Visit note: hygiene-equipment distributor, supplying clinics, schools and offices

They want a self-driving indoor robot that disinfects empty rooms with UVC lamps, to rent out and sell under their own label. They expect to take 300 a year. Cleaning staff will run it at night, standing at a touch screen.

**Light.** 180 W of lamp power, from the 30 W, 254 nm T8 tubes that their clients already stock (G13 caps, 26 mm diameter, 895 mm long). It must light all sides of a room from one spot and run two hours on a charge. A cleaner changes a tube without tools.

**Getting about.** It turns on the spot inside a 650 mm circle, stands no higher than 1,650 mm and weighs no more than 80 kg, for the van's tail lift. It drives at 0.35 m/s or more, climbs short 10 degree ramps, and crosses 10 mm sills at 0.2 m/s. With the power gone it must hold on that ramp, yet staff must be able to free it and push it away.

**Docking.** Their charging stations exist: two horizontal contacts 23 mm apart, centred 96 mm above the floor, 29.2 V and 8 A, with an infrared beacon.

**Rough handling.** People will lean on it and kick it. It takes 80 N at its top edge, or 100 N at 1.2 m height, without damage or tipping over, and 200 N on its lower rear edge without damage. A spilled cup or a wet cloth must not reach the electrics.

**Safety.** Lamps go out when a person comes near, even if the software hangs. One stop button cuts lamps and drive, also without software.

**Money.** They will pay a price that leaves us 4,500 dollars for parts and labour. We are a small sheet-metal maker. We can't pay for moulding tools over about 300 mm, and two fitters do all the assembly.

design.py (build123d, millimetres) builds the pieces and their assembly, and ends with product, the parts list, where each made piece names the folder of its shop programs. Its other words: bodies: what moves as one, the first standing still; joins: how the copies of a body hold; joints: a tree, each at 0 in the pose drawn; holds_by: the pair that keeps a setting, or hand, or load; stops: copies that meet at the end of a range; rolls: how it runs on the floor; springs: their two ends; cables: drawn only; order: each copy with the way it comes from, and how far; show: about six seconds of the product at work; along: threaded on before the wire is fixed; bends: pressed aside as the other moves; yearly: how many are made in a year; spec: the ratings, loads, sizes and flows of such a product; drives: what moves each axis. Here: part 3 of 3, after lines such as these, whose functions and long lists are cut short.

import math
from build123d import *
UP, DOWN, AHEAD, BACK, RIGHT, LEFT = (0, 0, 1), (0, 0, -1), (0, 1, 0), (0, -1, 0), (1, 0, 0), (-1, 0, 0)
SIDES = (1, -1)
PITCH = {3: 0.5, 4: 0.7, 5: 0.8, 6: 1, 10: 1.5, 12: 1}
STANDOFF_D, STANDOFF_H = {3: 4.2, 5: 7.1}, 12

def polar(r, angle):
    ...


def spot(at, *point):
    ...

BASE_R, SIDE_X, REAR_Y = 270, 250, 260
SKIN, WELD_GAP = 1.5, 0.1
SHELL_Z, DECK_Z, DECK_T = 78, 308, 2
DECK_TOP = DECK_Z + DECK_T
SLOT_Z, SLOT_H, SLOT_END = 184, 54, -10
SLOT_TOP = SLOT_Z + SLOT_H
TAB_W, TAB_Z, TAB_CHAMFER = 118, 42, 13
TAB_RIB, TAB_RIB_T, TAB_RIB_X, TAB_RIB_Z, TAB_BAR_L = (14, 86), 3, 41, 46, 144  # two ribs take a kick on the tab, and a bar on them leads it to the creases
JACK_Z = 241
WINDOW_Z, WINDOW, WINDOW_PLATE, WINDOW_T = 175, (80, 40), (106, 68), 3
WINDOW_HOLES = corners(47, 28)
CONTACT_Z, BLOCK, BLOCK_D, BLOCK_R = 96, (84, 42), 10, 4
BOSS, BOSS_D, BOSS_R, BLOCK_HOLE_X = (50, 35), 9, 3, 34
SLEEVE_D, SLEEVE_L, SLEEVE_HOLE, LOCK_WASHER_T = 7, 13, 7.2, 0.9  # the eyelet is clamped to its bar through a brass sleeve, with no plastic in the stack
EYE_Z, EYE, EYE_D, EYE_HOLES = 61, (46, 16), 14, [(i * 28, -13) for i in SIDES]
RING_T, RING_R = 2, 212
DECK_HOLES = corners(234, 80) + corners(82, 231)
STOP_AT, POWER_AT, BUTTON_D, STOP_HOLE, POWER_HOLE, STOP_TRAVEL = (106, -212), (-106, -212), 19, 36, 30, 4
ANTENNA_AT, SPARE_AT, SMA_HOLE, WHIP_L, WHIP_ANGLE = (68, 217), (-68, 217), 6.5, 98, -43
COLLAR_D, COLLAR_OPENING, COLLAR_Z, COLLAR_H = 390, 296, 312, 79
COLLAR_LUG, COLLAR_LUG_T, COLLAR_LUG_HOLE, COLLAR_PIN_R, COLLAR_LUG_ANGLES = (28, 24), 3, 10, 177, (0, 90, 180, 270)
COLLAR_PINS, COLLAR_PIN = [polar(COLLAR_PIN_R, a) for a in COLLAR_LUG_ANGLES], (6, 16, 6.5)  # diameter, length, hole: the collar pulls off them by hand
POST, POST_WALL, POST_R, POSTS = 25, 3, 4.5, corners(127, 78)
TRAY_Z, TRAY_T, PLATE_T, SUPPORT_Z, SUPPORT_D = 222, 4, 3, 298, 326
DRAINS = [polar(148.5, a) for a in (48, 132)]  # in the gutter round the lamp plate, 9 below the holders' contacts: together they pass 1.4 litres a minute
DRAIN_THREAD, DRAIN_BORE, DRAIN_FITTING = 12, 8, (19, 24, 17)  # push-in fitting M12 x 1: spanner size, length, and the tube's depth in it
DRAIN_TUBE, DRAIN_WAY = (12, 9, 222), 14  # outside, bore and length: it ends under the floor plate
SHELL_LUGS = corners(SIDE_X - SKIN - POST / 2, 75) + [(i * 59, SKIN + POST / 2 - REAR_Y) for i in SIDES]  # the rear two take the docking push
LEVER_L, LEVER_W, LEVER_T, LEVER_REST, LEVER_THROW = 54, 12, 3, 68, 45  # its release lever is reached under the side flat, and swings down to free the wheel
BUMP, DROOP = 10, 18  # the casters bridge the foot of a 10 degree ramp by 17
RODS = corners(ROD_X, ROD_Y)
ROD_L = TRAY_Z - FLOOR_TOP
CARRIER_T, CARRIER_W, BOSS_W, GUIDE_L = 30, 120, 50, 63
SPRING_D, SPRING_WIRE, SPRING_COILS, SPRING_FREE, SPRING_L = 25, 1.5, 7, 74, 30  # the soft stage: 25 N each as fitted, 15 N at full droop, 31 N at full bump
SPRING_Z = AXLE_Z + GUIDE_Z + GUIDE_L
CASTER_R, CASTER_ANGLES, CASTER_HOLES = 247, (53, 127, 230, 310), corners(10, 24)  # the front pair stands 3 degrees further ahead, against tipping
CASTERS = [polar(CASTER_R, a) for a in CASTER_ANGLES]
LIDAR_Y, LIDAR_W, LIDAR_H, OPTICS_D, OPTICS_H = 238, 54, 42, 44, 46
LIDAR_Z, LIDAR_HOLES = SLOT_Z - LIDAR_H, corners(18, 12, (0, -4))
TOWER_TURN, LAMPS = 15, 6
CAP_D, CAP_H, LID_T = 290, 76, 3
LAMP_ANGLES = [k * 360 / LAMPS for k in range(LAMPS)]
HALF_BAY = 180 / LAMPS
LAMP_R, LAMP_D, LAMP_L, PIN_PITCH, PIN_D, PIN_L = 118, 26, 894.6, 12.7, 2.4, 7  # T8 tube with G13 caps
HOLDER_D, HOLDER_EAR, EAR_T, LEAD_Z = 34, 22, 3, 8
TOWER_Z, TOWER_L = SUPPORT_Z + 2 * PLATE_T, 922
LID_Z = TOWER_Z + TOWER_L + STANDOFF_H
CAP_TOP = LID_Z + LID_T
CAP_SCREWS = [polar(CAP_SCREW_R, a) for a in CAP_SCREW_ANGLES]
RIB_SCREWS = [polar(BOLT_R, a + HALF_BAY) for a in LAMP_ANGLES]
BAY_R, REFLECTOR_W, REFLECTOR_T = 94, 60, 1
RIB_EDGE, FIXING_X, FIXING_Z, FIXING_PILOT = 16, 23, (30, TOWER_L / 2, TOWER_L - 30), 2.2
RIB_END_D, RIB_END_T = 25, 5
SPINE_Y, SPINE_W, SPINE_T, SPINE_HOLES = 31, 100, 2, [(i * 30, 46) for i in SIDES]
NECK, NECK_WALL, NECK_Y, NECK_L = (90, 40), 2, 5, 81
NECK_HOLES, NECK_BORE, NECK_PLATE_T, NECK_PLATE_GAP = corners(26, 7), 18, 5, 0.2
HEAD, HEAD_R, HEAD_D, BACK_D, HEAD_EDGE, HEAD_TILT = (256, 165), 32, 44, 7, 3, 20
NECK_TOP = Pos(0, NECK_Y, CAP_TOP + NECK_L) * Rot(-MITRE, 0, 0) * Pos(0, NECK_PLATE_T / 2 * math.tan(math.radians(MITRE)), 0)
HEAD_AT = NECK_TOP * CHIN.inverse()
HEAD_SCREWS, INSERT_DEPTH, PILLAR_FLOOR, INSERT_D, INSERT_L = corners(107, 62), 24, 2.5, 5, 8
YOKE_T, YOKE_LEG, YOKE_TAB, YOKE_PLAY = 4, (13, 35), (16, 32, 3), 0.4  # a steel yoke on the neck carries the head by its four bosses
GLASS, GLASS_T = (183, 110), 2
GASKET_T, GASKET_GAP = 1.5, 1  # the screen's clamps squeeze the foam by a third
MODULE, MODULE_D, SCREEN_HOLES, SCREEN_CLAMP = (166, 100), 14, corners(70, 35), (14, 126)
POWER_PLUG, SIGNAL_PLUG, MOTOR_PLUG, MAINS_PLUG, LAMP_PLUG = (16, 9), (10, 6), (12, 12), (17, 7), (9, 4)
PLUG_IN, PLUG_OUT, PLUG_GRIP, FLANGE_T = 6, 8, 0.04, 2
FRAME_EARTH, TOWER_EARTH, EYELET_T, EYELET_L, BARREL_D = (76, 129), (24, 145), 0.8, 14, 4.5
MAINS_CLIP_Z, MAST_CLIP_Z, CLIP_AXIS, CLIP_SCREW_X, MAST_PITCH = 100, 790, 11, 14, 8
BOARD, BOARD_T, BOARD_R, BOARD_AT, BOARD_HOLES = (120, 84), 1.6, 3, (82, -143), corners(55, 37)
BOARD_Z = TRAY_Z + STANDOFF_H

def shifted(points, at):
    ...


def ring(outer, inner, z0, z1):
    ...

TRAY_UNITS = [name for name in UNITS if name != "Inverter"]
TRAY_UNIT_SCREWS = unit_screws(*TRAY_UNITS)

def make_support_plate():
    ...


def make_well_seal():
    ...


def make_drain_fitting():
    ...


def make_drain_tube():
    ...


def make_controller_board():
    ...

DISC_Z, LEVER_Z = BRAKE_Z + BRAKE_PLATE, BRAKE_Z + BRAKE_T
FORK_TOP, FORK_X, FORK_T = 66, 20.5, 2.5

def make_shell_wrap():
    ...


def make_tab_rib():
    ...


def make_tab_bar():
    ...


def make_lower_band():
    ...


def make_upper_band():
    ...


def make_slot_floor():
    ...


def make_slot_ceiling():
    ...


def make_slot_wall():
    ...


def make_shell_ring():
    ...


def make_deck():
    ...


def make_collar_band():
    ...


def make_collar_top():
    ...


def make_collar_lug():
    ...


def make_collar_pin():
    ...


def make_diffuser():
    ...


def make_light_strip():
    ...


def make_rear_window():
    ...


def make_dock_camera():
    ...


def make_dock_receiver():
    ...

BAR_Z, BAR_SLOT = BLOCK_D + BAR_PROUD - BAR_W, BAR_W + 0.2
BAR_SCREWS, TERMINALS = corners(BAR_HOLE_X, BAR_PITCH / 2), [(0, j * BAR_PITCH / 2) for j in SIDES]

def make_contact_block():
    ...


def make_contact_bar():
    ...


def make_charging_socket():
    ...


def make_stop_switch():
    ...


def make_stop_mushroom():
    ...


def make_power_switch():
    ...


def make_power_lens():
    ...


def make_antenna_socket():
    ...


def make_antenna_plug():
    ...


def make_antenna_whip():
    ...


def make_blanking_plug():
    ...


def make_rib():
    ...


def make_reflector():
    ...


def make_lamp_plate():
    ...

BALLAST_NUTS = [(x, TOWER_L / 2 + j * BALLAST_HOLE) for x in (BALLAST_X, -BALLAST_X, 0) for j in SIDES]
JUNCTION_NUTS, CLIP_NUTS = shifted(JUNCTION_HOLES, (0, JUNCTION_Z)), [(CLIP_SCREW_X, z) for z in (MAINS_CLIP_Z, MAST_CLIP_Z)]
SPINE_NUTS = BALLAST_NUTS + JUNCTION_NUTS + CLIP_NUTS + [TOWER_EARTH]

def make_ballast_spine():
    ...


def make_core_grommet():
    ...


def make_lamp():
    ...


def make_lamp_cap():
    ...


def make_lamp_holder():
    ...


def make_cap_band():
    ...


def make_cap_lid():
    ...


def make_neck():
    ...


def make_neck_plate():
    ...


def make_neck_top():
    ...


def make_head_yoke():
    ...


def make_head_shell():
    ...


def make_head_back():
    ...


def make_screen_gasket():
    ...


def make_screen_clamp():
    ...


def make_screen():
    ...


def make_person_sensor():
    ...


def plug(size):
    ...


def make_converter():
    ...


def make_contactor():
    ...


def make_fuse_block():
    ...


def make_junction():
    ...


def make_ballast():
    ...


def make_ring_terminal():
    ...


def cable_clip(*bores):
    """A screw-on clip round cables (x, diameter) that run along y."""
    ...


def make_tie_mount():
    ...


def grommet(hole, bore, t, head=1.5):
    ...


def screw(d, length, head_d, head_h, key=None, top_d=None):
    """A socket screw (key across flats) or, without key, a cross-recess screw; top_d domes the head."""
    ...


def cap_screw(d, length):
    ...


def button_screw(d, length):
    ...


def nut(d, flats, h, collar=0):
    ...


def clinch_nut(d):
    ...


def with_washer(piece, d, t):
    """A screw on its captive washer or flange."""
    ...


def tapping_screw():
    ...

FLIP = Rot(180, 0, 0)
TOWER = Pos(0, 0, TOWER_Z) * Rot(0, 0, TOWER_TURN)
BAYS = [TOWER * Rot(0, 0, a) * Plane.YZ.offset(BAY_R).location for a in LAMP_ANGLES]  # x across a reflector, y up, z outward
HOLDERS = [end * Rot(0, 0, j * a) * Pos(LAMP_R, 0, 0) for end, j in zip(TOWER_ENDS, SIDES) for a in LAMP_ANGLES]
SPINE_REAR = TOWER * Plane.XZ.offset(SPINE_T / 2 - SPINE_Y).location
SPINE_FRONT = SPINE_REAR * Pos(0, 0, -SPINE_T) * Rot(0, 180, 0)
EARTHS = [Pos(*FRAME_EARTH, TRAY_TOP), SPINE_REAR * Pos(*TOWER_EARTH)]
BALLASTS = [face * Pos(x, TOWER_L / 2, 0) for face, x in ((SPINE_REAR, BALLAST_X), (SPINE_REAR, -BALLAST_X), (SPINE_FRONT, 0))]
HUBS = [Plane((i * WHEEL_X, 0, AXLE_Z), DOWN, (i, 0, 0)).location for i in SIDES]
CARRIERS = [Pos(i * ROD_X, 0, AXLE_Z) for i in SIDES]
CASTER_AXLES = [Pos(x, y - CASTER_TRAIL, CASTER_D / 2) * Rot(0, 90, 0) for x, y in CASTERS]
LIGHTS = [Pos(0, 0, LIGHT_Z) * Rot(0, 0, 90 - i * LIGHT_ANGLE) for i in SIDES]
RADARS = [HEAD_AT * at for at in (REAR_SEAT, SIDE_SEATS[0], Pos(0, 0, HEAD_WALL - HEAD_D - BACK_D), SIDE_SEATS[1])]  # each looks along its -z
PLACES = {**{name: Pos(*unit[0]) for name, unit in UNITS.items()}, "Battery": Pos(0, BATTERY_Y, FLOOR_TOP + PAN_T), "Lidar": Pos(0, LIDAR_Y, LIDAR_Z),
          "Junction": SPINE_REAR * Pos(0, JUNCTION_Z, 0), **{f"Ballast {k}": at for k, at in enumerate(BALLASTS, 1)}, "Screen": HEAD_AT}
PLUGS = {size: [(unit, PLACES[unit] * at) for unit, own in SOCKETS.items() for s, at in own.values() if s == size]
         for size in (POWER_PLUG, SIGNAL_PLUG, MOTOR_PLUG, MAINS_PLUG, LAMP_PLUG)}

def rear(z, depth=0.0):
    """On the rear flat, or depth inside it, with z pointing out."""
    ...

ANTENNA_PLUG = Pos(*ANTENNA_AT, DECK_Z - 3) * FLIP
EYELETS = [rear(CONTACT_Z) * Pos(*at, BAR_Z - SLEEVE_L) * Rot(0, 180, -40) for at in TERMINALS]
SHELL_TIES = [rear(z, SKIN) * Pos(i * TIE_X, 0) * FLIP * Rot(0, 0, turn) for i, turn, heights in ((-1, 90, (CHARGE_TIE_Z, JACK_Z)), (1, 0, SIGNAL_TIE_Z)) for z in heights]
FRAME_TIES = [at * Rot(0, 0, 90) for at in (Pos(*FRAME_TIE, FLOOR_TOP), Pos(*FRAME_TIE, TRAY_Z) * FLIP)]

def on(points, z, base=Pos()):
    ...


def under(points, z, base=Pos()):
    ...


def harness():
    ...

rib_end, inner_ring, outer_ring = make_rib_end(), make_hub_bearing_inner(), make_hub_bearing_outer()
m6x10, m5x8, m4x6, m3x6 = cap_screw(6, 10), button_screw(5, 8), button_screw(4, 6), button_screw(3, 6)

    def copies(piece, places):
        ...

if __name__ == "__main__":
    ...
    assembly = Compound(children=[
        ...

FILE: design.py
        PLACES["Fuse block"] * make_fuse_block(),  # Fuse block-1
        PLACES["Converter"] * make_converter(),  # Converter-1
        *copies(make_contactor(), [PLACES["Drive contactor"], PLACES["Lamp contactor"]]),  # Contactor
        *copies(ring(STANDOFF_D[3], 3, 0, STANDOFF_H), on(shifted(BOARD_HOLES, BOARD_AT), TRAY_Z)),  # Board standoff
        Pos(*BOARD_AT, BOARD_Z) * make_controller_board(),  # Controller board-1
        *copies(m3x6, on(shifted(BOARD_HOLES, BOARD_AT), BOARD_Z + BOARD_T)),  # Board screw
        *copies(plug(POWER_PLUG), [at for _, at in PLUGS[POWER_PLUG]]),  # Power plug
        *copies(plug(SIGNAL_PLUG), [at for _, at in PLUGS[SIGNAL_PLUG]]),  # Signal plug
        *copies(plug(MOTOR_PLUG), [at for _, at in PLUGS[MOTOR_PLUG]]),  # Motor plug
        *copies(plug(MAINS_PLUG), [at for _, at in PLUGS[MAINS_PLUG]]),  # Mains plug
        *copies(plug(LAMP_PLUG), [at for _, at in PLUGS[LAMP_PLUG]]),  # Lamp plug
        Pos() * make_shell_wrap(),  # Shell wrap-1
        *copies(make_tab_rib(), [Pos(i * TAB_RIB_X - TAB_RIB_T / 2, SKIN - REAR_Y, TAB_RIB_Z) * Plane.YZ.location for i in SIDES]),  # Tab rib

        Pos(0, SKIN - REAR_Y, TAB_RIB_Z + TAB_RIB[1]) * make_tab_bar(),  # Tab bar-1
        Pos(0, 0, SHELL_Z) * make_lower_band(),  # Lower band-1
        Pos(0, 0, SLOT_TOP) * make_upper_band(),  # Upper band-1
        Pos(0, 0, SLOT_Z - SKIN) * make_slot_floor(),  # Slot floor-1
        Pos(0, 0, SLOT_Z) * make_slot_wall(),  # Slot wall-1
        Pos(0, 0, SLOT_TOP) * make_slot_ceiling(),  # Slot ceiling-1
        Pos(0, 0, DECK_Z - RING_T) * make_shell_ring(),  # Shell ring-1
        *copies(clinch_nut(6), under(DECK_HOLES, DECK_Z - RING_T)),  # Clinch nut M6
        *copies(button_screw(6, 14), under(SHELL_LUGS, SHELL_Z)),  # Shell screw
        *copies(make_light_strip(), LIGHTS),  # Light strip
        *copies(make_diffuser(), LIGHTS),  # Diffuser
        rear(WINDOW_Z, SKIN + WINDOW_T) * make_rear_window(),  # Rear window-1
        rear(WINDOW_Z, SKIN + WINDOW_T) * make_dock_camera(),  # Dock camera-1
        *copies(button_screw(3, 10), on(WINDOW_HOLES, 0, rear(WINDOW_Z))),  # Window screw
        rear(EYE_Z, SKIN) * make_dock_receiver(),  # Dock receiver-1
        *copies(m3x6, on(EYE_HOLES, 0, rear(EYE_Z))),  # Receiver screw
        rear(CONTACT_Z) * make_contact_block(),  # Contact block-1
        *copies(make_contact_bar(), on(TERMINALS, BAR_Z, rear(CONTACT_Z))),  # Contact bar
        *copies(cap_screw(3, 16), under(BAR_SCREWS, -BOSS_D, rear(CONTACT_Z))),  # Bar screw
        *copies(ring(SLEEVE_D, 4.2, 0, SLEEVE_L), under(TERMINALS, BAR_Z, rear(CONTACT_Z))),  # Terminal sleeve
        *copies(with_washer(cap_screw(4, 20), 7.6, LOCK_WASHER_T), [at * Pos(0, 0, EYELET_T) for at in EYELETS]),  # Terminal screw
        *copies(button_screw(3, 8), under([(i * BLOCK_HOLE_X, 0) for i in SIDES], -SKIN, rear(CONTACT_Z))),  # Block screw
        rear(JACK_Z) * make_charging_socket(),  # Charging socket-1
        rear(JACK_Z, SKIN) * FLIP * nut(12, 18, 6),  # Socket nut-1
        *copies(make_tie_mount(), SHELL_TIES + FRAME_TIES),  # Tie mount
        Pos(*STOP_AT, DECK_Z) * make_stop_switch(),  # Stop switch-1
        Pos(*STOP_AT, DECK_Z) * make_stop_mushroom(),  # Stop mushroom-1
        Pos(*POWER_AT, DECK_Z) * make_power_switch(),  # Power switch-1
        Pos(*POWER_AT, DECK_Z) * make_power_lens(),  # Power lens-1
        *copies(nut(BUTTON_D, 22, 4), under([STOP_AT, POWER_AT], DECK_Z - RING_T)),  # Button nut
        Pos(0, 0, SUPPORT_Z) * make_support_plate(),  # Support plate-1
        *copies(button_screw(6, 10), on(POSTS, SUPPORT_Z + PLATE_T)),  # Support screw
        Pos(0, 0, SUPPORT_Z + PLATE_T) * make_well_seal(),  # Well seal-1
        *copies(make_drain_fitting(), on(DRAINS, SUPPORT_Z)),  # Drain fitting
        *copies(make_drain_tube(), on(DRAINS, SUPPORT_Z - DRAIN_FITTING[1] + DRAIN_FITTING[2])),  # Drain tube
        Pos(0, 0, DECK_Z) * make_deck(),  # Deck-1
        *copies(with_washer(screw(6, 11, 10.5, 3.2, top_d=7), 14, 1), on(DECK_HOLES, DECK_TOP)),  # Deck screw
        Pos(0, 0, COLLAR_Z) * make_collar_band(),  # Collar band-1
        Pos(0, 0, COLLAR_Z + COLLAR_H) * make_collar_top(),  # Collar top-1
        *copies(make_collar_lug(), [Pos(0, 0, COLLAR_Z) * Rot(0, 0, a) for a in COLLAR_LUG_ANGLES]),  # Collar lug
        *copies(grommet(COLLAR_LUG_HOLE, COLLAR_PIN[0] - 0.3, COLLAR_LUG_T, COLLAR_Z - DECK_TOP), under(COLLAR_PINS, COLLAR_Z + COLLAR_LUG_T)),  # Collar grommet
        *copies(make_collar_pin(), on(COLLAR_PINS, DECK_Z)),  # Collar pin
        Pos(*ANTENNA_AT, DECK_TOP) * make_antenna_socket(),  # Antenna socket-1
        Pos(*ANTENNA_AT, DECK_TOP) * Rot(0, 0, WHIP_ANGLE) * make_antenna_whip(),  # Antenna whip-1
        Pos(*ANTENNA_AT, DECK_Z) * FLIP * nut(6, 10, 3),  # Antenna nut-1
        ANTENNA_PLUG * make_antenna_plug(),  # Antenna plug-1
        Pos(*SPARE_AT, DECK_TOP) * make_blanking_plug(),  # Blanking plug-1
        *copies(make_lamp_plate(), [TOWER * Pos(0, 0, z) for z in (-PLATE_T, TOWER_L)]),  # Lamp plate
        TOWER * make_core_grommet(),  # Core grommet-1
        *copies(cap_screw(5, 12), under(RIB_SCREWS, -2 * PLATE_T, TOWER)),  # Tower bolt
        *copies(make_rib(), [TOWER * Rot(0, 0, a + HALF_BAY) for a in LAMP_ANGLES]),  # Rib
        *copies(rib_end, [TOWER * Rot(0, 0, a + HALF_BAY) * Pos(0, 0, z) for z in (0, TOWER_L - RIB_END_T) for a in LAMP_ANGLES]),  # Rib end
        *copies(m5x8, under(SPINE_HOLES, -PLATE_T, TOWER) + on(SPINE_HOLES + RIB_SCREWS, TOWER_L + PLATE_T, TOWER)),  # Plate screw
        *copies(make_reflector(), [at * Pos(0, TOWER_L / 2, 0) for at in BAYS]),  # Reflector
        *copies(tapping_screw(), [at * Pos(i * FIXING_X, z, REFLECTOR_T) for at in BAYS for i in SIDES for z in FIXING_Z]),  # Reflector screw
        TOWER * make_ballast_spine(),  # Ballast spine-1
        *copies(clinch_nut(5), on(SPINE_HOLES, SPINE_T, TOWER) + under(SPINE_HOLES, TOWER_L - SPINE_T, TOWER)),  # Clinch nut M5
        *copies(clinch_nut(4), on(BALLAST_NUTS[4:], 0, SPINE_REAR) + under(BALLAST_NUTS[:4] + SPINE_NUTS[6:], -SPINE_T, SPINE_REAR)),  # Clinch nut M4
        *copies(make_ballast(), BALLASTS),  # Ballast
        PLACES["Junction"] * make_junction(),  # Junction-1
        *copies(button_screw(4, 8), on(BALLAST_NUTS[:4] + JUNCTION_NUTS, FLANGE_T, SPINE_REAR) + on(BALLAST_NUTS[4:], FLANGE_T, SPINE_FRONT)),  # Ballast screw
        *copies(make_ring_terminal(), EARTHS + EYELETS),  # Ring terminal
        *copies(m4x6, [at * Pos(0, 0, EYELET_T) for at in EARTHS]),  # Earth screw
        SPINE_REAR * Pos(0, MAINS_CLIP_Z) * cable_clip((0, 6)),  # Mains clip-1
        SPINE_REAR * Pos(0, MAST_CLIP_Z) * cable_clip((-MAST_PITCH / 2, 5), (MAST_PITCH / 2, 4)),  # Mast clip-1
        *copies(m4x6, on(CLIP_NUTS, SKIN, SPINE_REAR)),  # Clip screw
        *copies(make_lamp_holder(), HOLDERS),  # Lamp holder
        *copies(m3x6, [at * Pos(0, j * HOLDER_EAR, EAR_T) for at in HOLDERS for j in SIDES]),  # Holder screw
        *copies(make_lamp(), [TOWER * Pos(*polar(LAMP_R, a), TOWER_L / 2) for a in LAMP_ANGLES]),  # Lamp
        *copies(make_lamp_cap(), [at * Pos(0, 0, (TOWER_L - LAMP_L) / 2) for at in HOLDERS]),  # Lamp cap
        *copies(ring(STANDOFF_D[5], 5, 0, STANDOFF_H), on(CAP_SCREWS, LID_Z - STANDOFF_H)),  # Cap standoff
        Pos(0, 0, CAP_TOP - CAP_H) * make_cap_band(),  # Cap band-1
        Pos(0, 0, LID_Z) * make_cap_lid(),  # Cap lid-1
        *copies(screw(5, 10, 10, 1.2, key=3), on(CAP_SCREWS, CAP_TOP)),  # Cap screw
        Pos(0, NECK_Y, CAP_TOP) * make_neck(),  # Neck-1
        Pos(0, NECK_Y, CAP_TOP) * make_neck_plate(),  # Neck plate-1
        NECK_TOP * Pos(0, 0, -YOKE_T) * make_neck_top(),  # Neck top-1
        HEAD_AT * Pos(0, 0, -INSERT_DEPTH - YOKE_T) * make_head_yoke(),  # Head yoke-1
        *copies(m5x8, under(NECK_HOLES, LID_Z, Pos(0, NECK_Y))),  # Neck screw
        Pos(0, NECK_Y, CAP_TOP + NECK_PLATE_T) * FLIP * grommet(NECK_BORE, NECK_BORE - 3, NECK_PLATE_T + LID_T),  # Neck grommet-1
        HEAD_AT * make_head_shell(),  # Head shell-1
        NECK_TOP * Pos(0, 0, -YOKE_T) * grommet(NECK_BORE, NECK_BORE - 3, YOKE_T),  # Head grommet-1
        *copies(ring(INSERT_D, 4, -INSERT_L, 0), under(HEAD_SCREWS, -INSERT_DEPTH, HEAD_AT)),  # Insert
        HEAD_AT * Pos(0, 0, -GLASS_T - GASKET_GAP) * make_screen_gasket(),  # Screen gasket-1
        HEAD_AT * make_screen(),  # Screen-1
        *copies(make_screen_clamp(), on([(i * SCREEN_HOLES[0][0], 0) for i in SIDES], -MODULE_D - SKIN, HEAD_AT)),  # Screen clamp
        *copies(m3x6, under(SCREEN_HOLES, -MODULE_D - SKIN, HEAD_AT)),  # Screen screw
        *copies(make_person_sensor(), RADARS),  # Person sensor
        HEAD_AT * Pos(0, 0, -HEAD_D) * make_head_back(),  # Head back-1
        *copies(button_screw(4, 14), under(HEAD_SCREWS, -INSERT_DEPTH - YOKE_T - PILLAR_FLOOR, HEAD_AT)),  # Back screw
    ])


def names(piece, first, last=None):
    """Copies first to last of a piece, or its first so many."""
    return [f"{piece}-{k}" for k in (range(first, last + 1) if last else range(1, first + 1))]


def made(name, material, finish):
    return {name: {"folder": name.lower().replace(" ", "_"), "material": material, "finish": finish}}


def bought(name, what, finish=None, grams=None, **more):
    return {name: {"bought": what, **({"finish": finish} if finish else {}), **({"grams": grams} if grams else {}), **more}}


def tapped(d, points, z0, z1):
    return [{"male": False, "d": d, "pitch": PITCH[d], "from": [x, y, z0], "to": [x, y, z1]} for x, y in points]


def threaded(d, pitch, z0, z1, male=True):
    return [{"male": male, "d": d, "pitch": pitch, "from": [0, 0, z0], "to": [0, 0, z1]}]


def axis_of(at, way=UP):
    return [round(v, 4) for v in (at * Pos(*way)).position - at.position]


def put(copies, way=None, travel=30, **more):
    return {"put": [copies] if isinstance(copies, str) else copies, **({"from": list(way), "travel": travel} if way else {}), **more}


def group(name, *steps):
    return {"group": name, "steps": list(steps)}


def plugged(*units):
    """Steps that push in the plugs of these units."""
    return [put(f"{kind}-{k + 1}", axis_of(at), PLUG_IN + 2) for kind, size in PLUG_KINDS for k, (unit, at) in enumerate(PLUGS[size]) if unit in units]


WHITE, ZINC, BLACK = "#e9e9e4 paint", "zinc steel", "black plastic"
HUB = "hub servo motor 6.5 inch 24 V 150 W, 5 N m, with Hall sensors, 1024-line encoder, tyre, and power-off brake 9 N m 10 W with release lever and switch"
CASTER = "twin-wheel swivel caster 50 mm, 18 mm trail, plate 60 x 38, 80 kg"
LIDAR = "lidar 270 degrees 10 m 12 V 3 W with brushless scan motor"
LAMP = "UVC germicidal lamp T8 G13 30 W 254 nm"
STOP = "emergency stop button 19 mm, 2 NC 24 V 5 A, twist release"
POWER = "lit push button 19 mm 24 V 2 A"
ANTENNA = "WiFi antenna 2.4 GHz with SMA bulkhead"
BRIGHT = ("Window screw", "Receiver screw", "Back screw", "Reflector screw")
PLUG_KINDS = (("Power plug", POWER_PLUG), ("Signal plug", SIGNAL_PLUG), ("Motor plug", MOTOR_PLUG), ("Mains plug", MAINS_PLUG), ("Lamp plug", LAMP_PLUG))
UNIT_COPIES = {"Drive contactor": "Contactor-1", "Lamp contactor": "Contactor-2", "Lidar": "Lidar body-1", **{f"Ballast {k}": f"Ballast-{k}" for k in (1, 2, 3)}}
HANDS = (("right", 1), ("left", 2))
CASTER_NAMES = ("front right", "front left", "rear left", "rear right")
TOWER_REAR, TOWER_FRONT, HEAD_OUT, HEAD_IN = axis_of(SPINE_REAR), axis_of(SPINE_FRONT), axis_of(HEAD_AT), axis_of(HEAD_AT, DOWN)


def fixed_hub(k):
    return [f"Hub axle-{k}", f"Hub stator-{k}", f"Hub brake-{k}", f"Hub sensor board-{k}", *names("Hub winding", 2 * k - 1, 2 * k), *names("Hub bearing inner ring", 2 * k - 1, 2 * k)]


def turning_hub(k):
    return [f"Tyre-{k}", f"Hub rim-{k}", f"Hub cover-{k}", f"Hub magnet ring-{k}", f"Hub encoder disc-{k}", f"Hub brake disc-{k}", *names("Hub bearing outer ring", 2 * k - 1, 2 * k)]


def caster_wheel(k):
    return [f"Caster hub-{k}", *names("Caster tyre", 2 * k - 1, 2 * k)]


product = {
    "name": "UVC disinfection mobile robot",
    "yearly": 300,
    "pieces": {
        **made("Floor plate", "mild steel S235", "dark grey paint"),
        **made("Post", "mild steel S235", "dark grey paint"),
        **made("Weld lug", "mild steel S235", "dark grey paint"),  # those on the shell are coated white with it
        **made("Battery tray", "steel DC01", "dark grey paint"),
        **made("Battery strap", "steel DC01", ZINC),
        **made("Battery keeper", "steel DC01", ZINC),
        **made("Battery pad", "foam", "black foam"),
        **made("Lidar shelf", "steel DC01", ZINC),
        **made("Electronics tray", "mild steel S235", ZINC),
        **made("Support plate", "mild steel S235", ZINC),
        **made("Controller board", "FR4", "green plastic"),
        **made("Guide rod", "steel C45", "steel"),
        **made("Carrier", "aluminium 6061-T6", "aluminium"),
        **made("Bush spacer", "aluminium 6061-T6", "aluminium"),
        **made("Axle clamp", "structural steel S355", ZINC),
        **made("Spring", "spring steel", "blackened steel"),
        **made("Spring cup", "aluminium 6061-T6", "aluminium"),
        **made("Bump washer", "rubber NR", "black rubber"),
        **made("Shell wrap", "steel DC01", WHITE),
        **made("Tab rib", "mild steel S235", WHITE),
        **made("Tab bar", "mild steel S235", WHITE),
        **made("Lower band", "steel DC01", WHITE),
        **made("Upper band", "steel DC01", WHITE),
        **made("Slot floor", "steel DC01", WHITE),
        **made("Slot wall", "steel DC01", WHITE),
        **made("Slot ceiling", "steel DC01", WHITE),
        **made("Shell ring", "steel DC01", WHITE),
        **made("Deck", "steel DC01", WHITE),
        **made("Collar band", "steel DC01", WHITE),
        **made("Collar top", "steel DC01", WHITE),
        **made("Collar lug", "mild steel S235", WHITE),
        **made("Diffuser", "acrylic", "#f1ffc8 plastic"),
        **made("Rear window", "acrylic", "#14141e plastic"),
        **made("Contact block", "acetal (POM)", BLACK),
        **made("Contact bar", "copper", "copper"),
        **made("Lamp plate", "mild steel S235", ZINC),
        **made("Rib", "steel DC01", WHITE),
        **made("Rib end", "mild steel S235", WHITE),
        **made("Reflector", "aluminium 1050-H14", "polished aluminium"),
        **made("Ballast spine", "aluminium 5052-H32", "aluminium"),
        **made("Cap band", "steel DC01", WHITE),
        **made("Cap lid", "mild steel S235", WHITE),
        **made("Neck", "mild steel S235", WHITE),
        **made("Neck plate", "mild steel S235", WHITE),
        **made("Neck top", "mild steel S235", WHITE),
        **made("Head yoke", "structural steel S355", WHITE),
        **made("Head shell", "ABS", WHITE),
        **made("Head back", "ABS", WHITE),
        **made("Screen gasket", "foam", "black foam"),
        **made("Screen clamp", "steel DC01", ZINC),
        **bought("Hub axle", HUB, "steel", 170),
        **bought("Hub stator", HUB, "steel", 1000),
        **bought("Hub winding", HUB, "copper", 85),
        **bought("Hub sensor board", HUB, "green plastic", 10),
        **bought("Hub bearing inner ring", HUB, "steel", 12),
        **bought("Hub bearing outer ring", HUB, "steel", 27),
        **bought("Hub encoder disc", HUB, "blackened steel", 8),
        **bought("Hub magnet ring", HUB, "steel", 330),
        **bought("Hub rim", HUB, "aluminium", 440),
        **bought("Hub cover", HUB, "aluminium", 160),
        **bought("Tyre", HUB, "black rubber", 380, material="rubber"),
        **bought("Hub brake", HUB, "blackened steel", 740),
        **bought("Hub brake disc", HUB, "dark grey paint", 43),
        **bought("Release lever", HUB, "#c0281e paint", 40),
        **bought("Caster plate", CASTER, "chrome", 110, threads=tapped(6, CASTER_HOLES, SHELL_Z, SHELL_Z - 7)),
        **bought("Caster fork", CASTER, "chrome", 170),
        **bought("Caster hub", CASTER, "#8c8c90 plastic", 70),
        **bought("Caster tyre", CASTER, "#3a3a3a rubber", 25),
        **bought("Ball bush", "linear ball bushing LM12UU, 12 x 21 x 30, sealed", "steel", 42),
        **bought("Rod foot screw", "flange button screw ISO 7380-2 M5 x 12", "blackened steel", 3, threads=threaded(5, 0.8, 0, -12)),
        **bought("Buffer", "cellular polyurethane buffer 30 x 48 with M6 stud, 100 N at 7 mm, 180 N at 17 mm", "#d8c078 foam", 23, material="foam", threads=threaded(6, 1, 0, -12)),
        **bought("Battery", "LiFePO4 battery pack 25.6 V 30 Ah with BMS protection, thermistor and switched charge ports, each fused 15 A", "#2456a6 plastic", 7500),
        **bought("Inverter", "sine inverter 24 V to 230 V 300 W with fuse, earth-leakage cut-out and 24 V remote enable", "aluminium", 900),
        **bought("Motor driver", "two-channel servo driver 24 V, 15 A rated and 30 A peak a channel, 3 W idle, 2200 uF, RS-485", "blackened steel", 450),
        **bought("Computer", "fanless computer 12 V 20 W with WiFi, IMU and audio amplifier", "dark grey paint", 700),
        **bought("Fuse block", "fuse block 32 V with 30 A main fuse, four blade fuses and negative bus", BLACK, 160),
        **bought("Converter", "DC-DC converter 24 V to 12 V 5 A", "aluminium", 220),
        **bought("Contactor", "DC contactor 24 V 40 A, coil 24 V 2 W", BLACK, 90),
        **bought("Fan", "fan 80 x 25 24 V 2 W", BLACK, 80),
        **bought("Fan guard", "stamped steel fan guard 80 mm, 2.5 mm slots", ZINC, 30),
        **bought("Dust filter", "mesh dust filter 84 mm in a magnet frame", BLACK, 8),
        **bought("Speaker", "speaker 50 mm 8 ohm 3 W", "blackened steel", 60),
        **bought("Lidar body", LIDAR, BLACK, 150, threads=tapped(3, LIDAR_HOLES, 0, 8)),
        **bought("Lidar window", LIDAR, BLACK, 20),
        **bought("Lidar mirror", LIDAR, "chrome", 15),
        **bought("Light strip", "LED light bar 24 V 2 W, self-adhesive", "white plastic", 20),
        **bought("Dock camera", "infrared docking camera, USB 5 V 2 W", BLACK, 110, threads=tapped(3, WINDOW_HOLES, 0, -8)),
        **bought("Dock receiver", "infrared dock receiver 5 V", BLACK, 20, threads=tapped(3, EYE_HOLES, 0, -8)),
        **bought("Charging socket", "DC panel socket M12 30 V 10 A", BLACK, 10, threads=threaded(12, 1, 0, -12)),
        **bought("Stop switch", STOP, "chrome", 40, threads=threaded(BUTTON_D, 1, 0, -14)),
        **bought("Stop mushroom", STOP, "#a5101e paint", 15),
        **bought("Power switch", POWER, "chrome", 25, threads=threaded(BUTTON_D, 1, 0, -14)),
        **bought("Power lens", POWER, "#1e6cff plastic", 1),
        **bought("Button nut", "panel nut M19 x 1", "chrome", 4, threads=threaded(BUTTON_D, 1, 0, 4, male=False)),
        **bought("Antenna socket", ANTENNA, "gold", 6, threads=threaded(6, 0.75, 0, -11)),
        **bought("Antenna plug", "SMA plug on its coaxial lead", "gold", 3, threads=threaded(6, 0.75, 0, 7, male=False)),
        **bought("Antenna whip", ANTENNA, BLACK, 9),
        **bought("Blanking plug", "snap-in blanking plug 6.5 mm", "white plastic", 0.2, material="LDPE"),
        **bought("Lamp", LAMP, "#c8f6ff plastic", 120, material="glass"),
        **bought("Lamp cap", LAMP, "aluminium", 6),
        **bought("Lamp holder", "ceramic G13 twist-lock lamp holder with spring clip contacts 250 V 2 A", "white plastic", 28, material="ceramic"),
        **bought("Ballast", "electronic ballast 230 V for 2 x 30 W UVC, with sockets", "aluminium", 260),
        **bought("Junction", "mains terminal block 250 V 10 A with earth terminal", "#e07a1e plastic", 45),
        **bought("Screen", "7 inch TFT touch display 12 V 4 W with cover glass", "#10142a plastic", 330, threads=tapped(3, SCREEN_HOLES, -MODULE_D, 6 - MODULE_D)),
        **bought("Person sensor", "24 GHz FMCW presence radar sensor 24 V 0.6 W, 6 m, beam 120 x 70 degrees, RS-485, contact held closed while clear", "green plastic", 5),
        **bought("Power plug", "keyed two-pole battery plug 60 V 30 A", "#e0b81e plastic", 6),
        **bought("Motor plug", "keyed round three-pole motor plug 60 V 20 A", BLACK, 6),
        **bought("Mains plug", "touch-proof three-pole mains plug 250 V 10 A, earth first", "#e07a1e plastic", 5),
        **bought("Lamp plug", "touch-proof two-pole lamp plug 600 V 2 A", "white plastic", 1),
        **bought("Signal plug", "keyed signal plug 5 A", "white plastic", 2),
        **bought("Tray grommet", "split grommet for 22 mm hole, 4 mm grip, 8 mm bore", "black rubber", 3, material="rubber EPDM"),
        **bought("Neck grommet", "snap-in cable grommet for 18 mm hole, 8 mm grip", "black rubber", 1, material="rubber EPDM"),
        **bought("Head grommet", "snap-in cable grommet for 18 mm hole, 4 mm grip", "black rubber", 1, material="rubber EPDM"),
        **bought("Deck screw", "pan head screw with collar DIN 967 M6 x 10, cross recess", "chrome", 3, material="stainless steel 304", threads=threaded(6, 1, 0, -10)),
        **bought("Cap screw", "wafer head socket screw M5 x 10, head 10 x 1.2, white", WHITE, 2, material="stainless steel 304", threads=threaded(5, 0.8, 0, -10)),
        **bought("Ring terminal", "toothed crimp ring terminal M4, 1.5 mm2", "zinc steel", 1),
        **bought("Mains clip", "screw-on nylon cable clip, 6 mm", "white plastic", 2, material="PA6"),
        **bought("Mast clip", "screw-on nylon twin cable clip, 5 and 4 mm", "white plastic", 2, material="PA6"),
        **bought("Tie mount", "self-adhesive stand-off cable tie mount, 22 mm, with its tie", "white plastic", 2, material="PA6"),
        **bought("Drain fitting", "push-in fitting M12 x 1, short thread with sealing ring, for 12 mm tube", "chrome", 25, threads=threaded(DRAIN_THREAD, PITCH[DRAIN_THREAD], 0, PLATE_T)),
        **bought("Drain tube", "polyethylene tube 12 x 9, 222 long", "white plastic", 10, material="HDPE"),
        **bought("Core grommet", "sleeve grommet for 50 mm hole, 3 mm grip, 15 mm collar", "white rubber", 8, material="silicone"),
        **bought("Well seal", "self-adhesive hollow silicone D seal 8 x 8.5, 1 m", "white rubber", 35, material="silicone"),
        **bought("Collar grommet", "grommet for 10 mm hole, 3 mm grip, to grip a 6 mm pin", "black rubber", 1, material="rubber EPDM"),
        **bought("Collar pin", "self-clinching pilot pin 6 x 16", ZINC, 4),
        **bought("Terminal sleeve", "brass spacer 7 x 4.2 x 13, tinned", "brass", 3, material="brass C360"),
        **bought("Terminal screw", "socket screw M4 x 20 with captive spring washer", ZINC, 3, threads=threaded(4, 0.7, 0, LOCK_WASHER_T - 20)),
        # Screws of casters, rods, axle clamps, support plate and tower take threadlocker; the clamp screws are tightened to 3.5 N m.
        **{name: {"bought": what, **({"finish": "chrome"} if name in BRIGHT else {})} for what, users in {
            "ISO4762 M3x16": ["Bar screw"], "ISO4762 M4x30": ["Fan screw"], "ISO4762 M5x12": ["Rod top screw", "Tower bolt"],
            "ISO4762 M6x10": ["Tray screw"], "ISO4762 M6x16": ["Caster screw"], "ISO4762 M6x20": ["Clamp screw"],
            "ISO7380 M3x6": ["Board screw", "Receiver screw", "Holder screw", "Screen screw"], "ISO7380 M3x8": ["Lidar screw", "Block screw"], "ISO7380 M3x10": ["Window screw"],
            "ISO7380 M4x6": ["Unit screw", "Floor screw", "Earth screw", "Clip screw"], "ISO7380 M4x8": ["Ballast screw", "Battery screw"], "ISO7380 M4x14": ["Back screw"],
            "ISO7380 M5x8": ["Plate screw", "Neck screw"], "ISO7380 M6x10": ["Support screw"], "ISO7380 M6x14": ["Shell screw"],
            "TAPPING 2.9x6.5": ["Reflector screw"], "ISO7040 M10": ["Preload nut"],
            "ISO4035 M12x1": ["Socket nut"], "ISO4035 M6x0.75": ["Antenna nut"], "CLINCH M4": ["Clinch nut M4"], "CLINCH M5": ["Clinch nut M5"],
            "CLINCH M6": ["Clinch nut M6"], "STANDOFF M3x12": ["Board standoff"], "STANDOFF M5x12": ["Cap standoff"], "INSERT M4x8": ["Insert"],
        }.items() for name in users},
    },
    "bodies": {
        "frame": ["Floor plate-1"],
        **{f"{hand} carrier": [f"Carrier-{k}", f"Buffer-{k}", f"Axle clamp-{k}", *names("Ball bush", 8)[k - 1::2], *names("Bush spacer", 4)[k - 1::2],
                               *names("Clamp screw", 4 * k - 3, 4 * k), *fixed_hub(k)] for hand, k in HANDS},
        **{f"{hand} wheel": turning_hub(k) for hand, k in HANDS},
        **{f"{hand} lever": [f"Release lever-{k}"] for hand, k in HANDS},
        **{f"{name} fork": [f"Caster fork-{k}"] for k, name in enumerate(CASTER_NAMES, 1)},
        **{f"{name} caster wheel": caster_wheel(k) for k, name in enumerate(CASTER_NAMES, 1)},
        "lidar mirror": ["Lidar mirror-1"],
        "stop mushroom": ["Stop mushroom-1"],
    },
    "joins": [
        # MIG on the frame, in stitches along the battery tray's sides, clear of the straps; TIG on shell, collar, ribs, cap and neck, ground flush outside
        *[[post, "Floor plate-1", "weld"] for post in names("Post", 4)],
        *[[f"Weld lug-{k + n}", f"Post-{k}", "weld"] for k in range(1, 5) for n in (0, 4)],
        ["Battery tray-1", "Floor plate-1", "weld"],
        *[[piece, "Shell wrap-1", "weld"] for piece in ("Lower band-1", "Upper band-1", "Shell ring-1", *names("Weld lug", 9, 14), *names("Tab rib", 2), "Tab bar-1")],
        *[[rib, "Tab bar-1", "weld"] for rib in names("Tab rib", 2)],
        ["Slot floor-1", "Lower band-1", "weld"], ["Slot wall-1", "Slot floor-1", "weld"], ["Slot ceiling-1", "Slot wall-1", "weld"],
        ["Slot ceiling-1", "Upper band-1", "weld"], ["Shell ring-1", "Upper band-1", "weld"],
        *[[piece, "Collar band-1", "weld"] for piece in ("Collar top-1", *names("Collar lug", 4))],
        *[[f"Rib end-{k + n}", f"Rib-{k}", "weld"] for k in range(1, LAMPS + 1) for n in (0, LAMPS)],
        ["Cap lid-1", "Cap band-1", "weld"],
        ["Neck plate-1", "Neck-1", "weld"], ["Neck top-1", "Neck-1", "weld"], ["Head yoke-1", "Neck top-1", "weld"],
        *[[f"Ball bush-{k + n}", f"Carrier-{k}", "glue"] for _, k in HANDS for n in (0, 2, 4, 6)],  # retaining compound
        *[[nut, "Shell ring-1", "press"] for nut in names("Clinch nut M6", 8)],
        *[[post, "Lamp plate-2", "press"] for post in names("Cap standoff", 4)],
        *[join for k in range(1, 5) for join in ([f"Collar pin-{k}", "Deck-1", "press"], [f"Collar grommet-{k}", f"Collar lug-{k}", "snap"], [f"Collar grommet-{k}", f"Collar pin-{k}", "press"])],
        ["Well seal-1", "Support plate-1", "glue"], ["Core grommet-1", "Lamp plate-1", "snap"],
        *[[nut, "Ballast spine-1", "press"] for nut in names("Clinch nut M5", 4) + names("Clinch nut M4", len(SPINE_NUTS))],
        *[[post, "Electronics tray-1", "press"] for post in names("Board standoff", 4)],
        *[[insert, "Head shell-1", "press"] for insert in names("Insert", 4)],  # knurled, and set hot
        # the plugs latch in their sockets
        *[[f"{kind}-{k + 1}", UNIT_COPIES.get(unit, f"{unit}-1"), "press"] for kind, size in PLUG_KINDS for k, (unit, _) in enumerate(PLUGS[size])],
        *[[f"Battery pad-{k}", f"Battery strap-{k}", "glue"] for k in (1, 2)],
        *[[f"Bump washer-{k}", "Floor plate-1", "glue"] for k in range(1, 5)],
        *[[f"Light strip-{k}", other, "glue"] for k in (1, 2) for other in ("Upper band-1", f"Diffuser-{k}")],
        *[[f"Person sensor-{k}", "Head back-1" if k == 3 else "Head shell-1", "glue"] for k in range(1, 5)],
        *[[g, "Electronics tray-1", "snap"] for g in names("Tray grommet", 2)],
        *[[f"Lamp cap-{k}", f"Lamp holder-{k}", "clamp"] for k in range(1, 2 * LAMPS + 1)],  # the holder's spring contacts grip the pins
        ["Neck grommet-1", "Cap lid-1", "snap"], ["Head grommet-1", "Neck top-1", "snap"],  # the first grips lid and neck plate together
        ["Blanking plug-1", "Deck-1", "snap"],
        *[[f"Drain tube-{k}", f"Drain fitting-{k}", "press"] for k in (1, 2)],  # pushed into the fitting's collet
        *[[f"Tie mount-{k}", seat, "glue"] for k, seat in enumerate(["Shell wrap-1"] * len(SHELL_TIES) + ["Floor plate-1", "Electronics tray-1"], 1)],
        ["Dust filter-1", "Floor plate-1", "magnet"],
    ],

    "joints": [
        *[{"name": f"{hand} suspension", "type": "slide", "on": "frame", "moves": f"{hand} carrier", "at": list(CARRIERS[k - 1].position), "axis": UP,
           "range": [-DROOP, BUMP], "holds_by": "load"} for hand, k in HANDS],
        *[{"name": f"{hand} wheel", "type": "hinge", "on": f"{hand} carrier", "moves": f"{hand} wheel", "at": list(HUBS[k - 1].position), "axis": LEFT} for hand, k in HANDS],
        *[{"name": f"{hand} brake release", "type": "hinge", "on": f"{hand} carrier", "moves": f"{hand} lever", "at": list(spot(HUBS[k - 1], 0, 0, LEVER_Z)), "axis": axis_of(HUBS[k - 1]),
           "range": [0, LEVER_THROW], "holds_by": [f"Release lever-{k}", f"Hub brake-{k}"]} for hand, k in HANDS],  # the brake's springs hold it in a detent at either end
        *[{"name": f"{name} swivel", "type": "hinge", "on": "frame", "moves": f"{name} fork", "at": [*at, FORK_TOP], "axis": UP} for name, at in zip(CASTER_NAMES, CASTERS)],
        *[{"name": f"{name} caster", "type": "hinge", "on": f"{name} fork", "moves": f"{name} caster wheel", "at": list(at.position), "axis": LEFT}
          for name, at in zip(CASTER_NAMES, CASTER_AXLES)],
        {"name": "lidar scan", "type": "hinge", "on": "frame", "moves": "lidar mirror", "at": [0, LIDAR_Y, SLOT_Z], "axis": UP},
        {"name": "stop button", "type": "slide", "on": "frame", "moves": "stop mushroom", "at": [*STOP_AT, DECK_Z], "axis": DOWN, "range": [0, STOP_TRAVEL],
         "holds_by": ["Stop mushroom-1", "Stop switch-1"]},  # it latches inside the switch; the twist that frees it is left out
    ],
    "stops": [
        *[{"joint": f"{hand} suspension", "at": BUMP, "between": [f"Ball bush-{k}", f"Spring cup-{k}"]} for hand, k in HANDS],
        *[{"joint": f"{hand} suspension", "at": -DROOP, "between": [f"Carrier-{k}", f"Bump washer-{k}"]} for hand, k in HANDS],
    ],
    "bends": [[f"Buffer-{k}", "Electronics tray-1"] for _, k in HANDS],
    "springs": [{"copy": f"Spring-{k}", "from": [f"{'right' if x > 0 else 'left'} carrier", [x, y, SPRING_Z]], "to": ["frame", [x, y, SPRING_Z + SPRING_L]]}
                for k, (x, y) in enumerate(RODS, 1)],
    "drives": [
        *[{"joint": f"{hand} wheel", "by": [f"Hub stator-{k}", f"Hub magnet ring-{k}"], "rated": 5, "peak": 12, "speed": 280, "brake": True} for hand, k in HANDS],
        {"joint": "lidar scan", "by": ["Lidar body-1", "Lidar mirror-1"], "rated": 0.005, "peak": 0.01, "speed": 3600, "brake": False},
    ],
    "rolls": {"along": AHEAD, "wheels": [*[[f"{hand} wheel", f"Tyre-{k}"] for hand, k in HANDS],
                                         *[[f"{name} caster", *caster_wheel(k)[1:]] for k, name in enumerate(CASTER_NAMES, 1)]]},
    # Rails and leads (every power lead is a flat twin, with plus and minus, drawn at its thickness):
    # 25.6 V, 30 A: battery > fuse block, 4 mm2. It is charged at 29.2 V, 8 A from the contact bars or the round socket, through a 15 A fuse in each port and its BMS.
    # 25.6 V, 25 A branch: drive contactor > motor driver > each hub motor (7 A rated, 15 A peak). The motor cable's Hall and encoder tail plugs into the driver.
    # Brakes: board > the motor cable's brake tail > coil, 0.44 A each. They lift once the servos hold, and fall in 0.1 s on a stop, a fault or a loss of power.
    # Together they hold 218 N, where a 10 degree ramp pulls 121 N; they stop 0.4 m/s in 0.07 m on the level and in 0.17 m down that ramp, if the tyres grip.
    # Push mode: with both release levers down it rolls at about 15 N, with or without power. The levers' switches lie in the drive contactor's coil, so it can't drive unbraked.
    # 25.6 V, 15 A branch: lamp contactor > inverter > 230 V, 1 A and earth > junction > three ballasts > twelve lamp holders, on PTFE leads.
    # Earth: inverter > its own screw on the tray; junction > its own screw on the spine. Screw seats are masked, and bond the coated steel.
    # 25.6 V, 5 A branch: converter > 12 V, 5 A > lidar (with its scan motor) and computer, which feeds screen, dock camera, speaker and antenna.
    # 25.6 V, 5 A branch: controller board (1.5 A, fused 3 A) > both contactor coils, both brakes, inverter enable, person sensors, light strips and fan; its 5 V, 0.5 A feeds the dock receiver.
    # Each coil lead's third core ends on its contactor's load terminal, through a slow 2 A fuse: the board precharges the load by it, and sees a welded contact.
    # The driver starts on 4.7 ohm: at its 3 W idle it stands 1 V under the battery, and the 2 V that close the contactor leave room for 7 W.
    # Person sensors: their four contacts lie in series in the supply of lamp coil and inverter enable, so a person, a dead sensor, a broken core or a loose plug puts the lamps out.
    # They get the robot's speed and turn rate by RS-485, to tell people from walls; each is polled, and opened on trial before a run.
    # They see a 1 m child from 0.5 m off the tower's axis all round, and a 0.8 m bed from 0.65 m.
    # In each room it first stands dark through its 20 s warning, in which they find a sleeper by the breathing. Legs in the lidar's scan put the lamps out too, by software.
    # Stop button: its two closed contacts carry the supply of all coils, so it brakes the drives and cuts the lamps. Power button: through the board to the BMS's switch input.
    # Data: lidar > computer by Ethernet; computer > board by serial line; board > motor driver, BMS and person sensors by RS-485.
    # The board's leads end in plugs on its headers, each safety lead in a housing of its own kind; these plugs are not drawn
    # The charge and socket leads have their slack in two loops left of the fan, tied to shell and frame; the camera's and dock receiver's leads are tied up the rear flat.
    # The other leads to tower, shell and deck have 300 mm of slack, tied in hanks above the tray, so that they unplug with that part raised; they are drawn taut
    "cables": harness(),
    # Service: the collar pulls off its pins by hand and lifts over cap and head, and a lamp then twists out, foot first; the base stays shut.
    # The deck (eight screws, antenna plug) and the shell (six screws) lift off the same way and bare the tray. The power button switches the pack off at its BMS.
    # For a ballast the tower comes off its posts (four screws), and one rib with its two reflectors opens the core.
    # The battery slides out to the rear once fan, guard, keepers and strap screws are off. A motor drops out below its clamp.
    "order": [
        group("frame", put("Floor plate-1"), put("Battery tray-1", UP), put(names("Post", 4), UP), put(names("Weld lug", 4), UP),
              put(["Weld lug-5", "Weld lug-7"], LEFT), put(["Weld lug-6", "Weld lug-8"], RIGHT)),
        put("@frame"),
        *[put([f"Caster plate-{k}", f"Caster fork-{k}", *caster_wheel(k)], DOWN) for k in range(1, 5)],
        put(names("Caster screw", 16), UP),
        put(names("Guide rod", 4), UP), put(names("Bump washer", 4), UP, ROD_L + 5),
        *[step for hand, k in HANDS for step in (
            group(f"{hand} drive", put(f"Carrier-{k}"), put(names("Ball bush", 5, 8)[k - 1::2], UP, GUIDE_L), put(names("Bush spacer", 4)[k - 1::2], UP, GUIDE_L),
                  put(names("Ball bush", 4)[k - 1::2], UP, GUIDE_L), put(f"Buffer-{k}", UP),
                  put([*fixed_hub(k), *turning_hub(k), f"Release lever-{k}"], DOWN, 200), put(f"Axle clamp-{k}", DOWN), put(names("Clamp screw", 4 * k - 3, 4 * k), DOWN)),
            put(f"@{hand} drive", UP, 310))],
        put(names("Rod foot screw", 4), DOWN),  # tightened with the carriers on, against the rods' flats
        put(names("Spring", 4), UP, 80), put(names("Spring cup", 4), UP), put(names("Preload nut", 4), UP),
        put("Battery-1", UP, 230),
        *[step for k in (1, 2) for step in (group(f"strap {k}", put(f"Battery strap-{k}"), put(f"Battery pad-{k}", DOWN, 140)), put(f"@strap {k}", UP, 230))],
        group("lidar", put("Lidar shelf-1"), put(["Lidar body-1", "Lidar window-1", "Lidar mirror-1"], UP), put(names("Lidar screw", 4), DOWN, 70)),
        put("@lidar", UP), put(names("Floor screw", 2), UP), put(names("Battery keeper", 2), UP), put(names("Battery screw", 6), UP),
        put(["Inverter-1", "Fan-1", "Speaker-1"], UP, 140), put(["Fan guard-1", "Tie mount-5"], UP),
        put(names("Fan screw", 4), UP, 40), put(names("Unit screw", 6), UP), put("Dust filter-1", DOWN),
        *plugged("Battery", "Inverter", "Lidar"),
        group("electronics", put("Electronics tray-1"), put([*names("Board standoff", 4), "Tie mount-6"], DOWN), put(names("Tray grommet", 2), UP),
              put(["Motor driver-1", "Computer-1", "Fuse block-1", "Converter-1", *names("Contactor", 2), "Controller board-1"], UP, 50),
              put(names("Unit screw", 7, 6 + len(TRAY_UNIT_SCREWS)) + names("Board screw", 4), UP)),
        put("@electronics", UP, 100), put(names("Tray screw", 4) + names("Rod top screw", 4), UP), put("Ring terminal-1", UP), put("Earth screw-1", UP),
        *plugged(*TRAY_UNITS),
        *[group(f"rib {k}", put(f"Rib-{k}"), put(f"Rib end-{k}", DOWN), put(f"Rib end-{k + LAMPS}", UP)) for k in range(1, LAMPS + 1)],
        group("ballasts", put("Ballast spine-1"), put(names("Clinch nut M5", 2), UP), put(names("Clinch nut M5", 3, 4), DOWN),
              put(names("Clinch nut M4", 2), TOWER_REAR), put(names("Clinch nut M4", 3, len(SPINE_NUTS)), TOWER_FRONT),
              put([*names("Ballast", 2), "Junction-1"], TOWER_REAR), put(names("Ballast screw", 6), TOWER_REAR),
              put("Ballast-3", TOWER_FRONT), put(names("Ballast screw", 7, 8), TOWER_FRONT),
              *plugged("Junction", "Ballast 1", "Ballast 2", "Ballast 3"),
              put(["Ring terminal-2", "Mains clip-1", "Mast clip-1"], TOWER_REAR), put(["Earth screw-2", *names("Clip screw", 2)], TOWER_REAR)),
        group("top plate", put("Lamp plate-2"), put(names("Cap standoff", 4), DOWN), put(names("Lamp holder", 7, 12), DOWN), put(names("Holder screw", 13, 24), DOWN)),
        # The core is wired while it stands open in a jig, and ribs and reflectors then close it from the side. The lower lamp plate and its screws are bedded in sealant.
        group("tower", put("Lamp plate-1"), put("Core grommet-1", UP), put(names("Lamp holder", 6), UP), put(names("Holder screw", 12), UP), put("@ballasts", UP),
              put(names("Plate screw", 2), DOWN), put("@top plate", UP), put(names("Plate screw", 3, 4), UP), put("Support plate-1", DOWN),
              *[put(f"@rib {k}", [*polar(1, a + HALF_BAY + TOWER_TURN), 0], 90) for k, a in enumerate(LAMP_ANGLES, 1)],
              put(names("Tower bolt", LAMPS), DOWN), put(names("Drain fitting", 2), DOWN), put(names("Plate screw", 5, 4 + LAMPS), UP),
              *[step for k, at in enumerate(BAYS, 1) for step in (put(f"Reflector-{k}", axis_of(at), 60), put(names("Reflector screw", 6 * k - 5, 6 * k), axis_of(at)))]),
        put("@tower", UP), put(names("Support screw", 4), UP), put("Well seal-1", UP, TOWER_L + 30), put(names("Drain tube", 2), DOWN, DRAIN_TUBE[2]),
        group("ring", put("Shell ring-1"), put(names("Clinch nut M6", 8), DOWN)),
        group("shell", put("Shell wrap-1"), put(names("Weld lug", 9, 14), DOWN), put(names("Tab rib", 2), AHEAD), put("Tab bar-1", AHEAD), put("Lower band-1", AHEAD),
              put("Slot floor-1", UP, 140), put("Slot wall-1", UP, 140), put("Slot ceiling-1", UP, 80), put("Upper band-1", AHEAD), put("@ring", UP),
              *[step for k, at in enumerate(LIGHTS, 1) for step in (put(f"Light strip-{k}", path=[[80 * v for v in axis_of(at, LEFT)], [0, 0, 80]]), put(f"Diffuser-{k}", axis_of(at, RIGHT)))],
              put("Rear window-1", AHEAD), put(["Dock camera-1", "Dock receiver-1"], AHEAD), put(names("Window screw", 4) + names("Receiver screw", 2), BACK),
              put("Contact block-1", BACK), put(names("Contact bar", 2), BACK), put(names("Bar screw", 4) + names("Block screw", 2) + names("Terminal sleeve", 2), AHEAD),
              put(names("Ring terminal", 3, 4), AHEAD), put(names("Terminal screw", 2), AHEAD),
              put("Charging socket-1", BACK), put("Socket nut-1", AHEAD), put(names("Tie mount", len(SHELL_TIES)), AHEAD),
              put(["Stop switch-1", "Stop mushroom-1"], UP, 50), put(["Power switch-1", "Power lens-1"], UP, 50), put(names("Button nut", 2), DOWN, 45)),
        put("@shell", UP, TOWER_Z + TOWER_L), put(names("Shell screw", len(SHELL_LUGS)), DOWN),
        group("deck", put("Deck-1"), put(names("Collar pin", 4), DOWN), put(["Antenna socket-1", "Antenna whip-1"], UP),
              put("Antenna nut-1", DOWN), put("Antenna plug-1", DOWN), put("Blanking plug-1", UP)),
        put("@deck", UP, TOWER_L + 40), put(names("Deck screw", 8), UP),
        *[put([f"Lamp-{k}", f"Lamp cap-{k}", f"Lamp cap-{k + LAMPS}"], axis_of(at), 80, turn={"at": list(HOLDERS[k - 1].position), "axis": UP, "angle": 90})
          for k, at in enumerate(BAYS, 1)],
        group("collar", put("Collar band-1"), put("Collar top-1", UP), put(names("Collar lug", 4), DOWN), put(names("Collar grommet", 4), DOWN)),
        put("@collar", UP, TOWER_L + 30),
        group("neck", put("Neck-1"), put("Neck top-1", axis_of(NECK_TOP)), put("Neck plate-1", DOWN), put("Head yoke-1", axis_of(NECK_TOP))),
        group("cap", put("Cap band-1"), put("Cap lid-1", UP), put("@neck", UP), put(names("Neck screw", 4), DOWN),
              put("Neck grommet-1", DOWN), put("Head grommet-1", axis_of(NECK_TOP), 15)),
        put("@cap", UP, CAP_H + 10), put(names("Cap screw", 4), UP),
        group("head", put("Head shell-1"), put(names("Insert", 4), HEAD_IN), put(["Person sensor-1", "Person sensor-2", "Person sensor-4"], HEAD_IN, 60),
              put("Screen gasket-1", HEAD_OUT), put("Screen-1", HEAD_OUT, 40), put(names("Screen clamp", 2), HEAD_IN, 50), put(names("Screen screw", 4), HEAD_IN, 50)),
        put("@head", axis_of(NECK_TOP, BACK), 60),
        put(f"Signal plug-{len(PLUGS[SIGNAL_PLUG])}", path=[[(PLUG_IN + 2) * v for v in axis_of(HEAD_AT, BACK)], [50 * v for v in HEAD_IN]]),
        group("head back", put("Head back-1"), put("Person sensor-3", HEAD_OUT)),
        put("@head back", HEAD_IN, 40), put(names("Back screw", 4), HEAD_IN, 45),
    ],
    "show": [
        {"move": {"lidar scan": 720}, "seconds": 0.6, "steady": True},
        {"light": True, "seconds": 0.6},
        {"move": {"roll": 300, "lidar scan": 1800}, "seconds": 0.9, "steady": True},
        {"move": {"roll": 350, "lidar scan": 2160, **{f"{hand} suspension": 8 for hand, _ in HANDS}}, "seconds": 0.2, "steady": True},
        {"move": {"roll": 400, "lidar scan": 2520, **{f"{hand} suspension": 0 for hand, _ in HANDS}}, "seconds": 0.2, "steady": True},
        {"move": {"roll": 700, "lidar scan": 3600}, "seconds": 0.9, "steady": True},
        {"move": {**{f"{name} swivel": 180 for name in CASTER_NAMES}, "lidar scan": 4320}, "seconds": 0.7},
        {"move": {"roll": 0, "lidar scan": 7200}, "seconds": 2.2},
        {"move": {"stop button": STOP_TRAVEL}, "light": False, "seconds": 0.4},
        {"move": {f"{hand} brake release": LEVER_THROW for hand, _ in HANDS}, "seconds": 0.3},
    ],
    "spec": {"size": [2 * SIDE_X, None, 1485], "grams": 62000,
             "volts": 25.6, "watts": 290, "run_hours": 2,
             "flows": [{"of": "water", "bar": 0, "in": [*at, SUPPORT_Z + PLATE_T / 2], "out": [*at, SHELL_Z], "bore": DRAIN_BORE - 1} for at in DRAINS],
             # Standing free, the drive wheels carry 375 of its 695 N. Parked under power, the servos give way at 25 N beyond the slope's pull, so a lean on the screen rolls it.
             # The servos slow it with 145 N at most and the brakes with 218 N, the slope's pull included (0.3 and 1.4 m/s2 down 10 degrees).
             # Strength loads, with the base held:
             "loads": [{"on": "Head shell-1", "newtons": 80, "way": AHEAD, "at": list(spot(HEAD_AT, 0, 70, 0))},
                       {"on": "Cap band-1", "newtons": 100, "way": AHEAD, "at": [0, -CAP_D / 2, CAP_TOP - 10]},
                       {"on": "Shell wrap-1", "newtons": 200, "way": AHEAD, "at": [0, -REAR_Y, TAB_Z]}]},
}
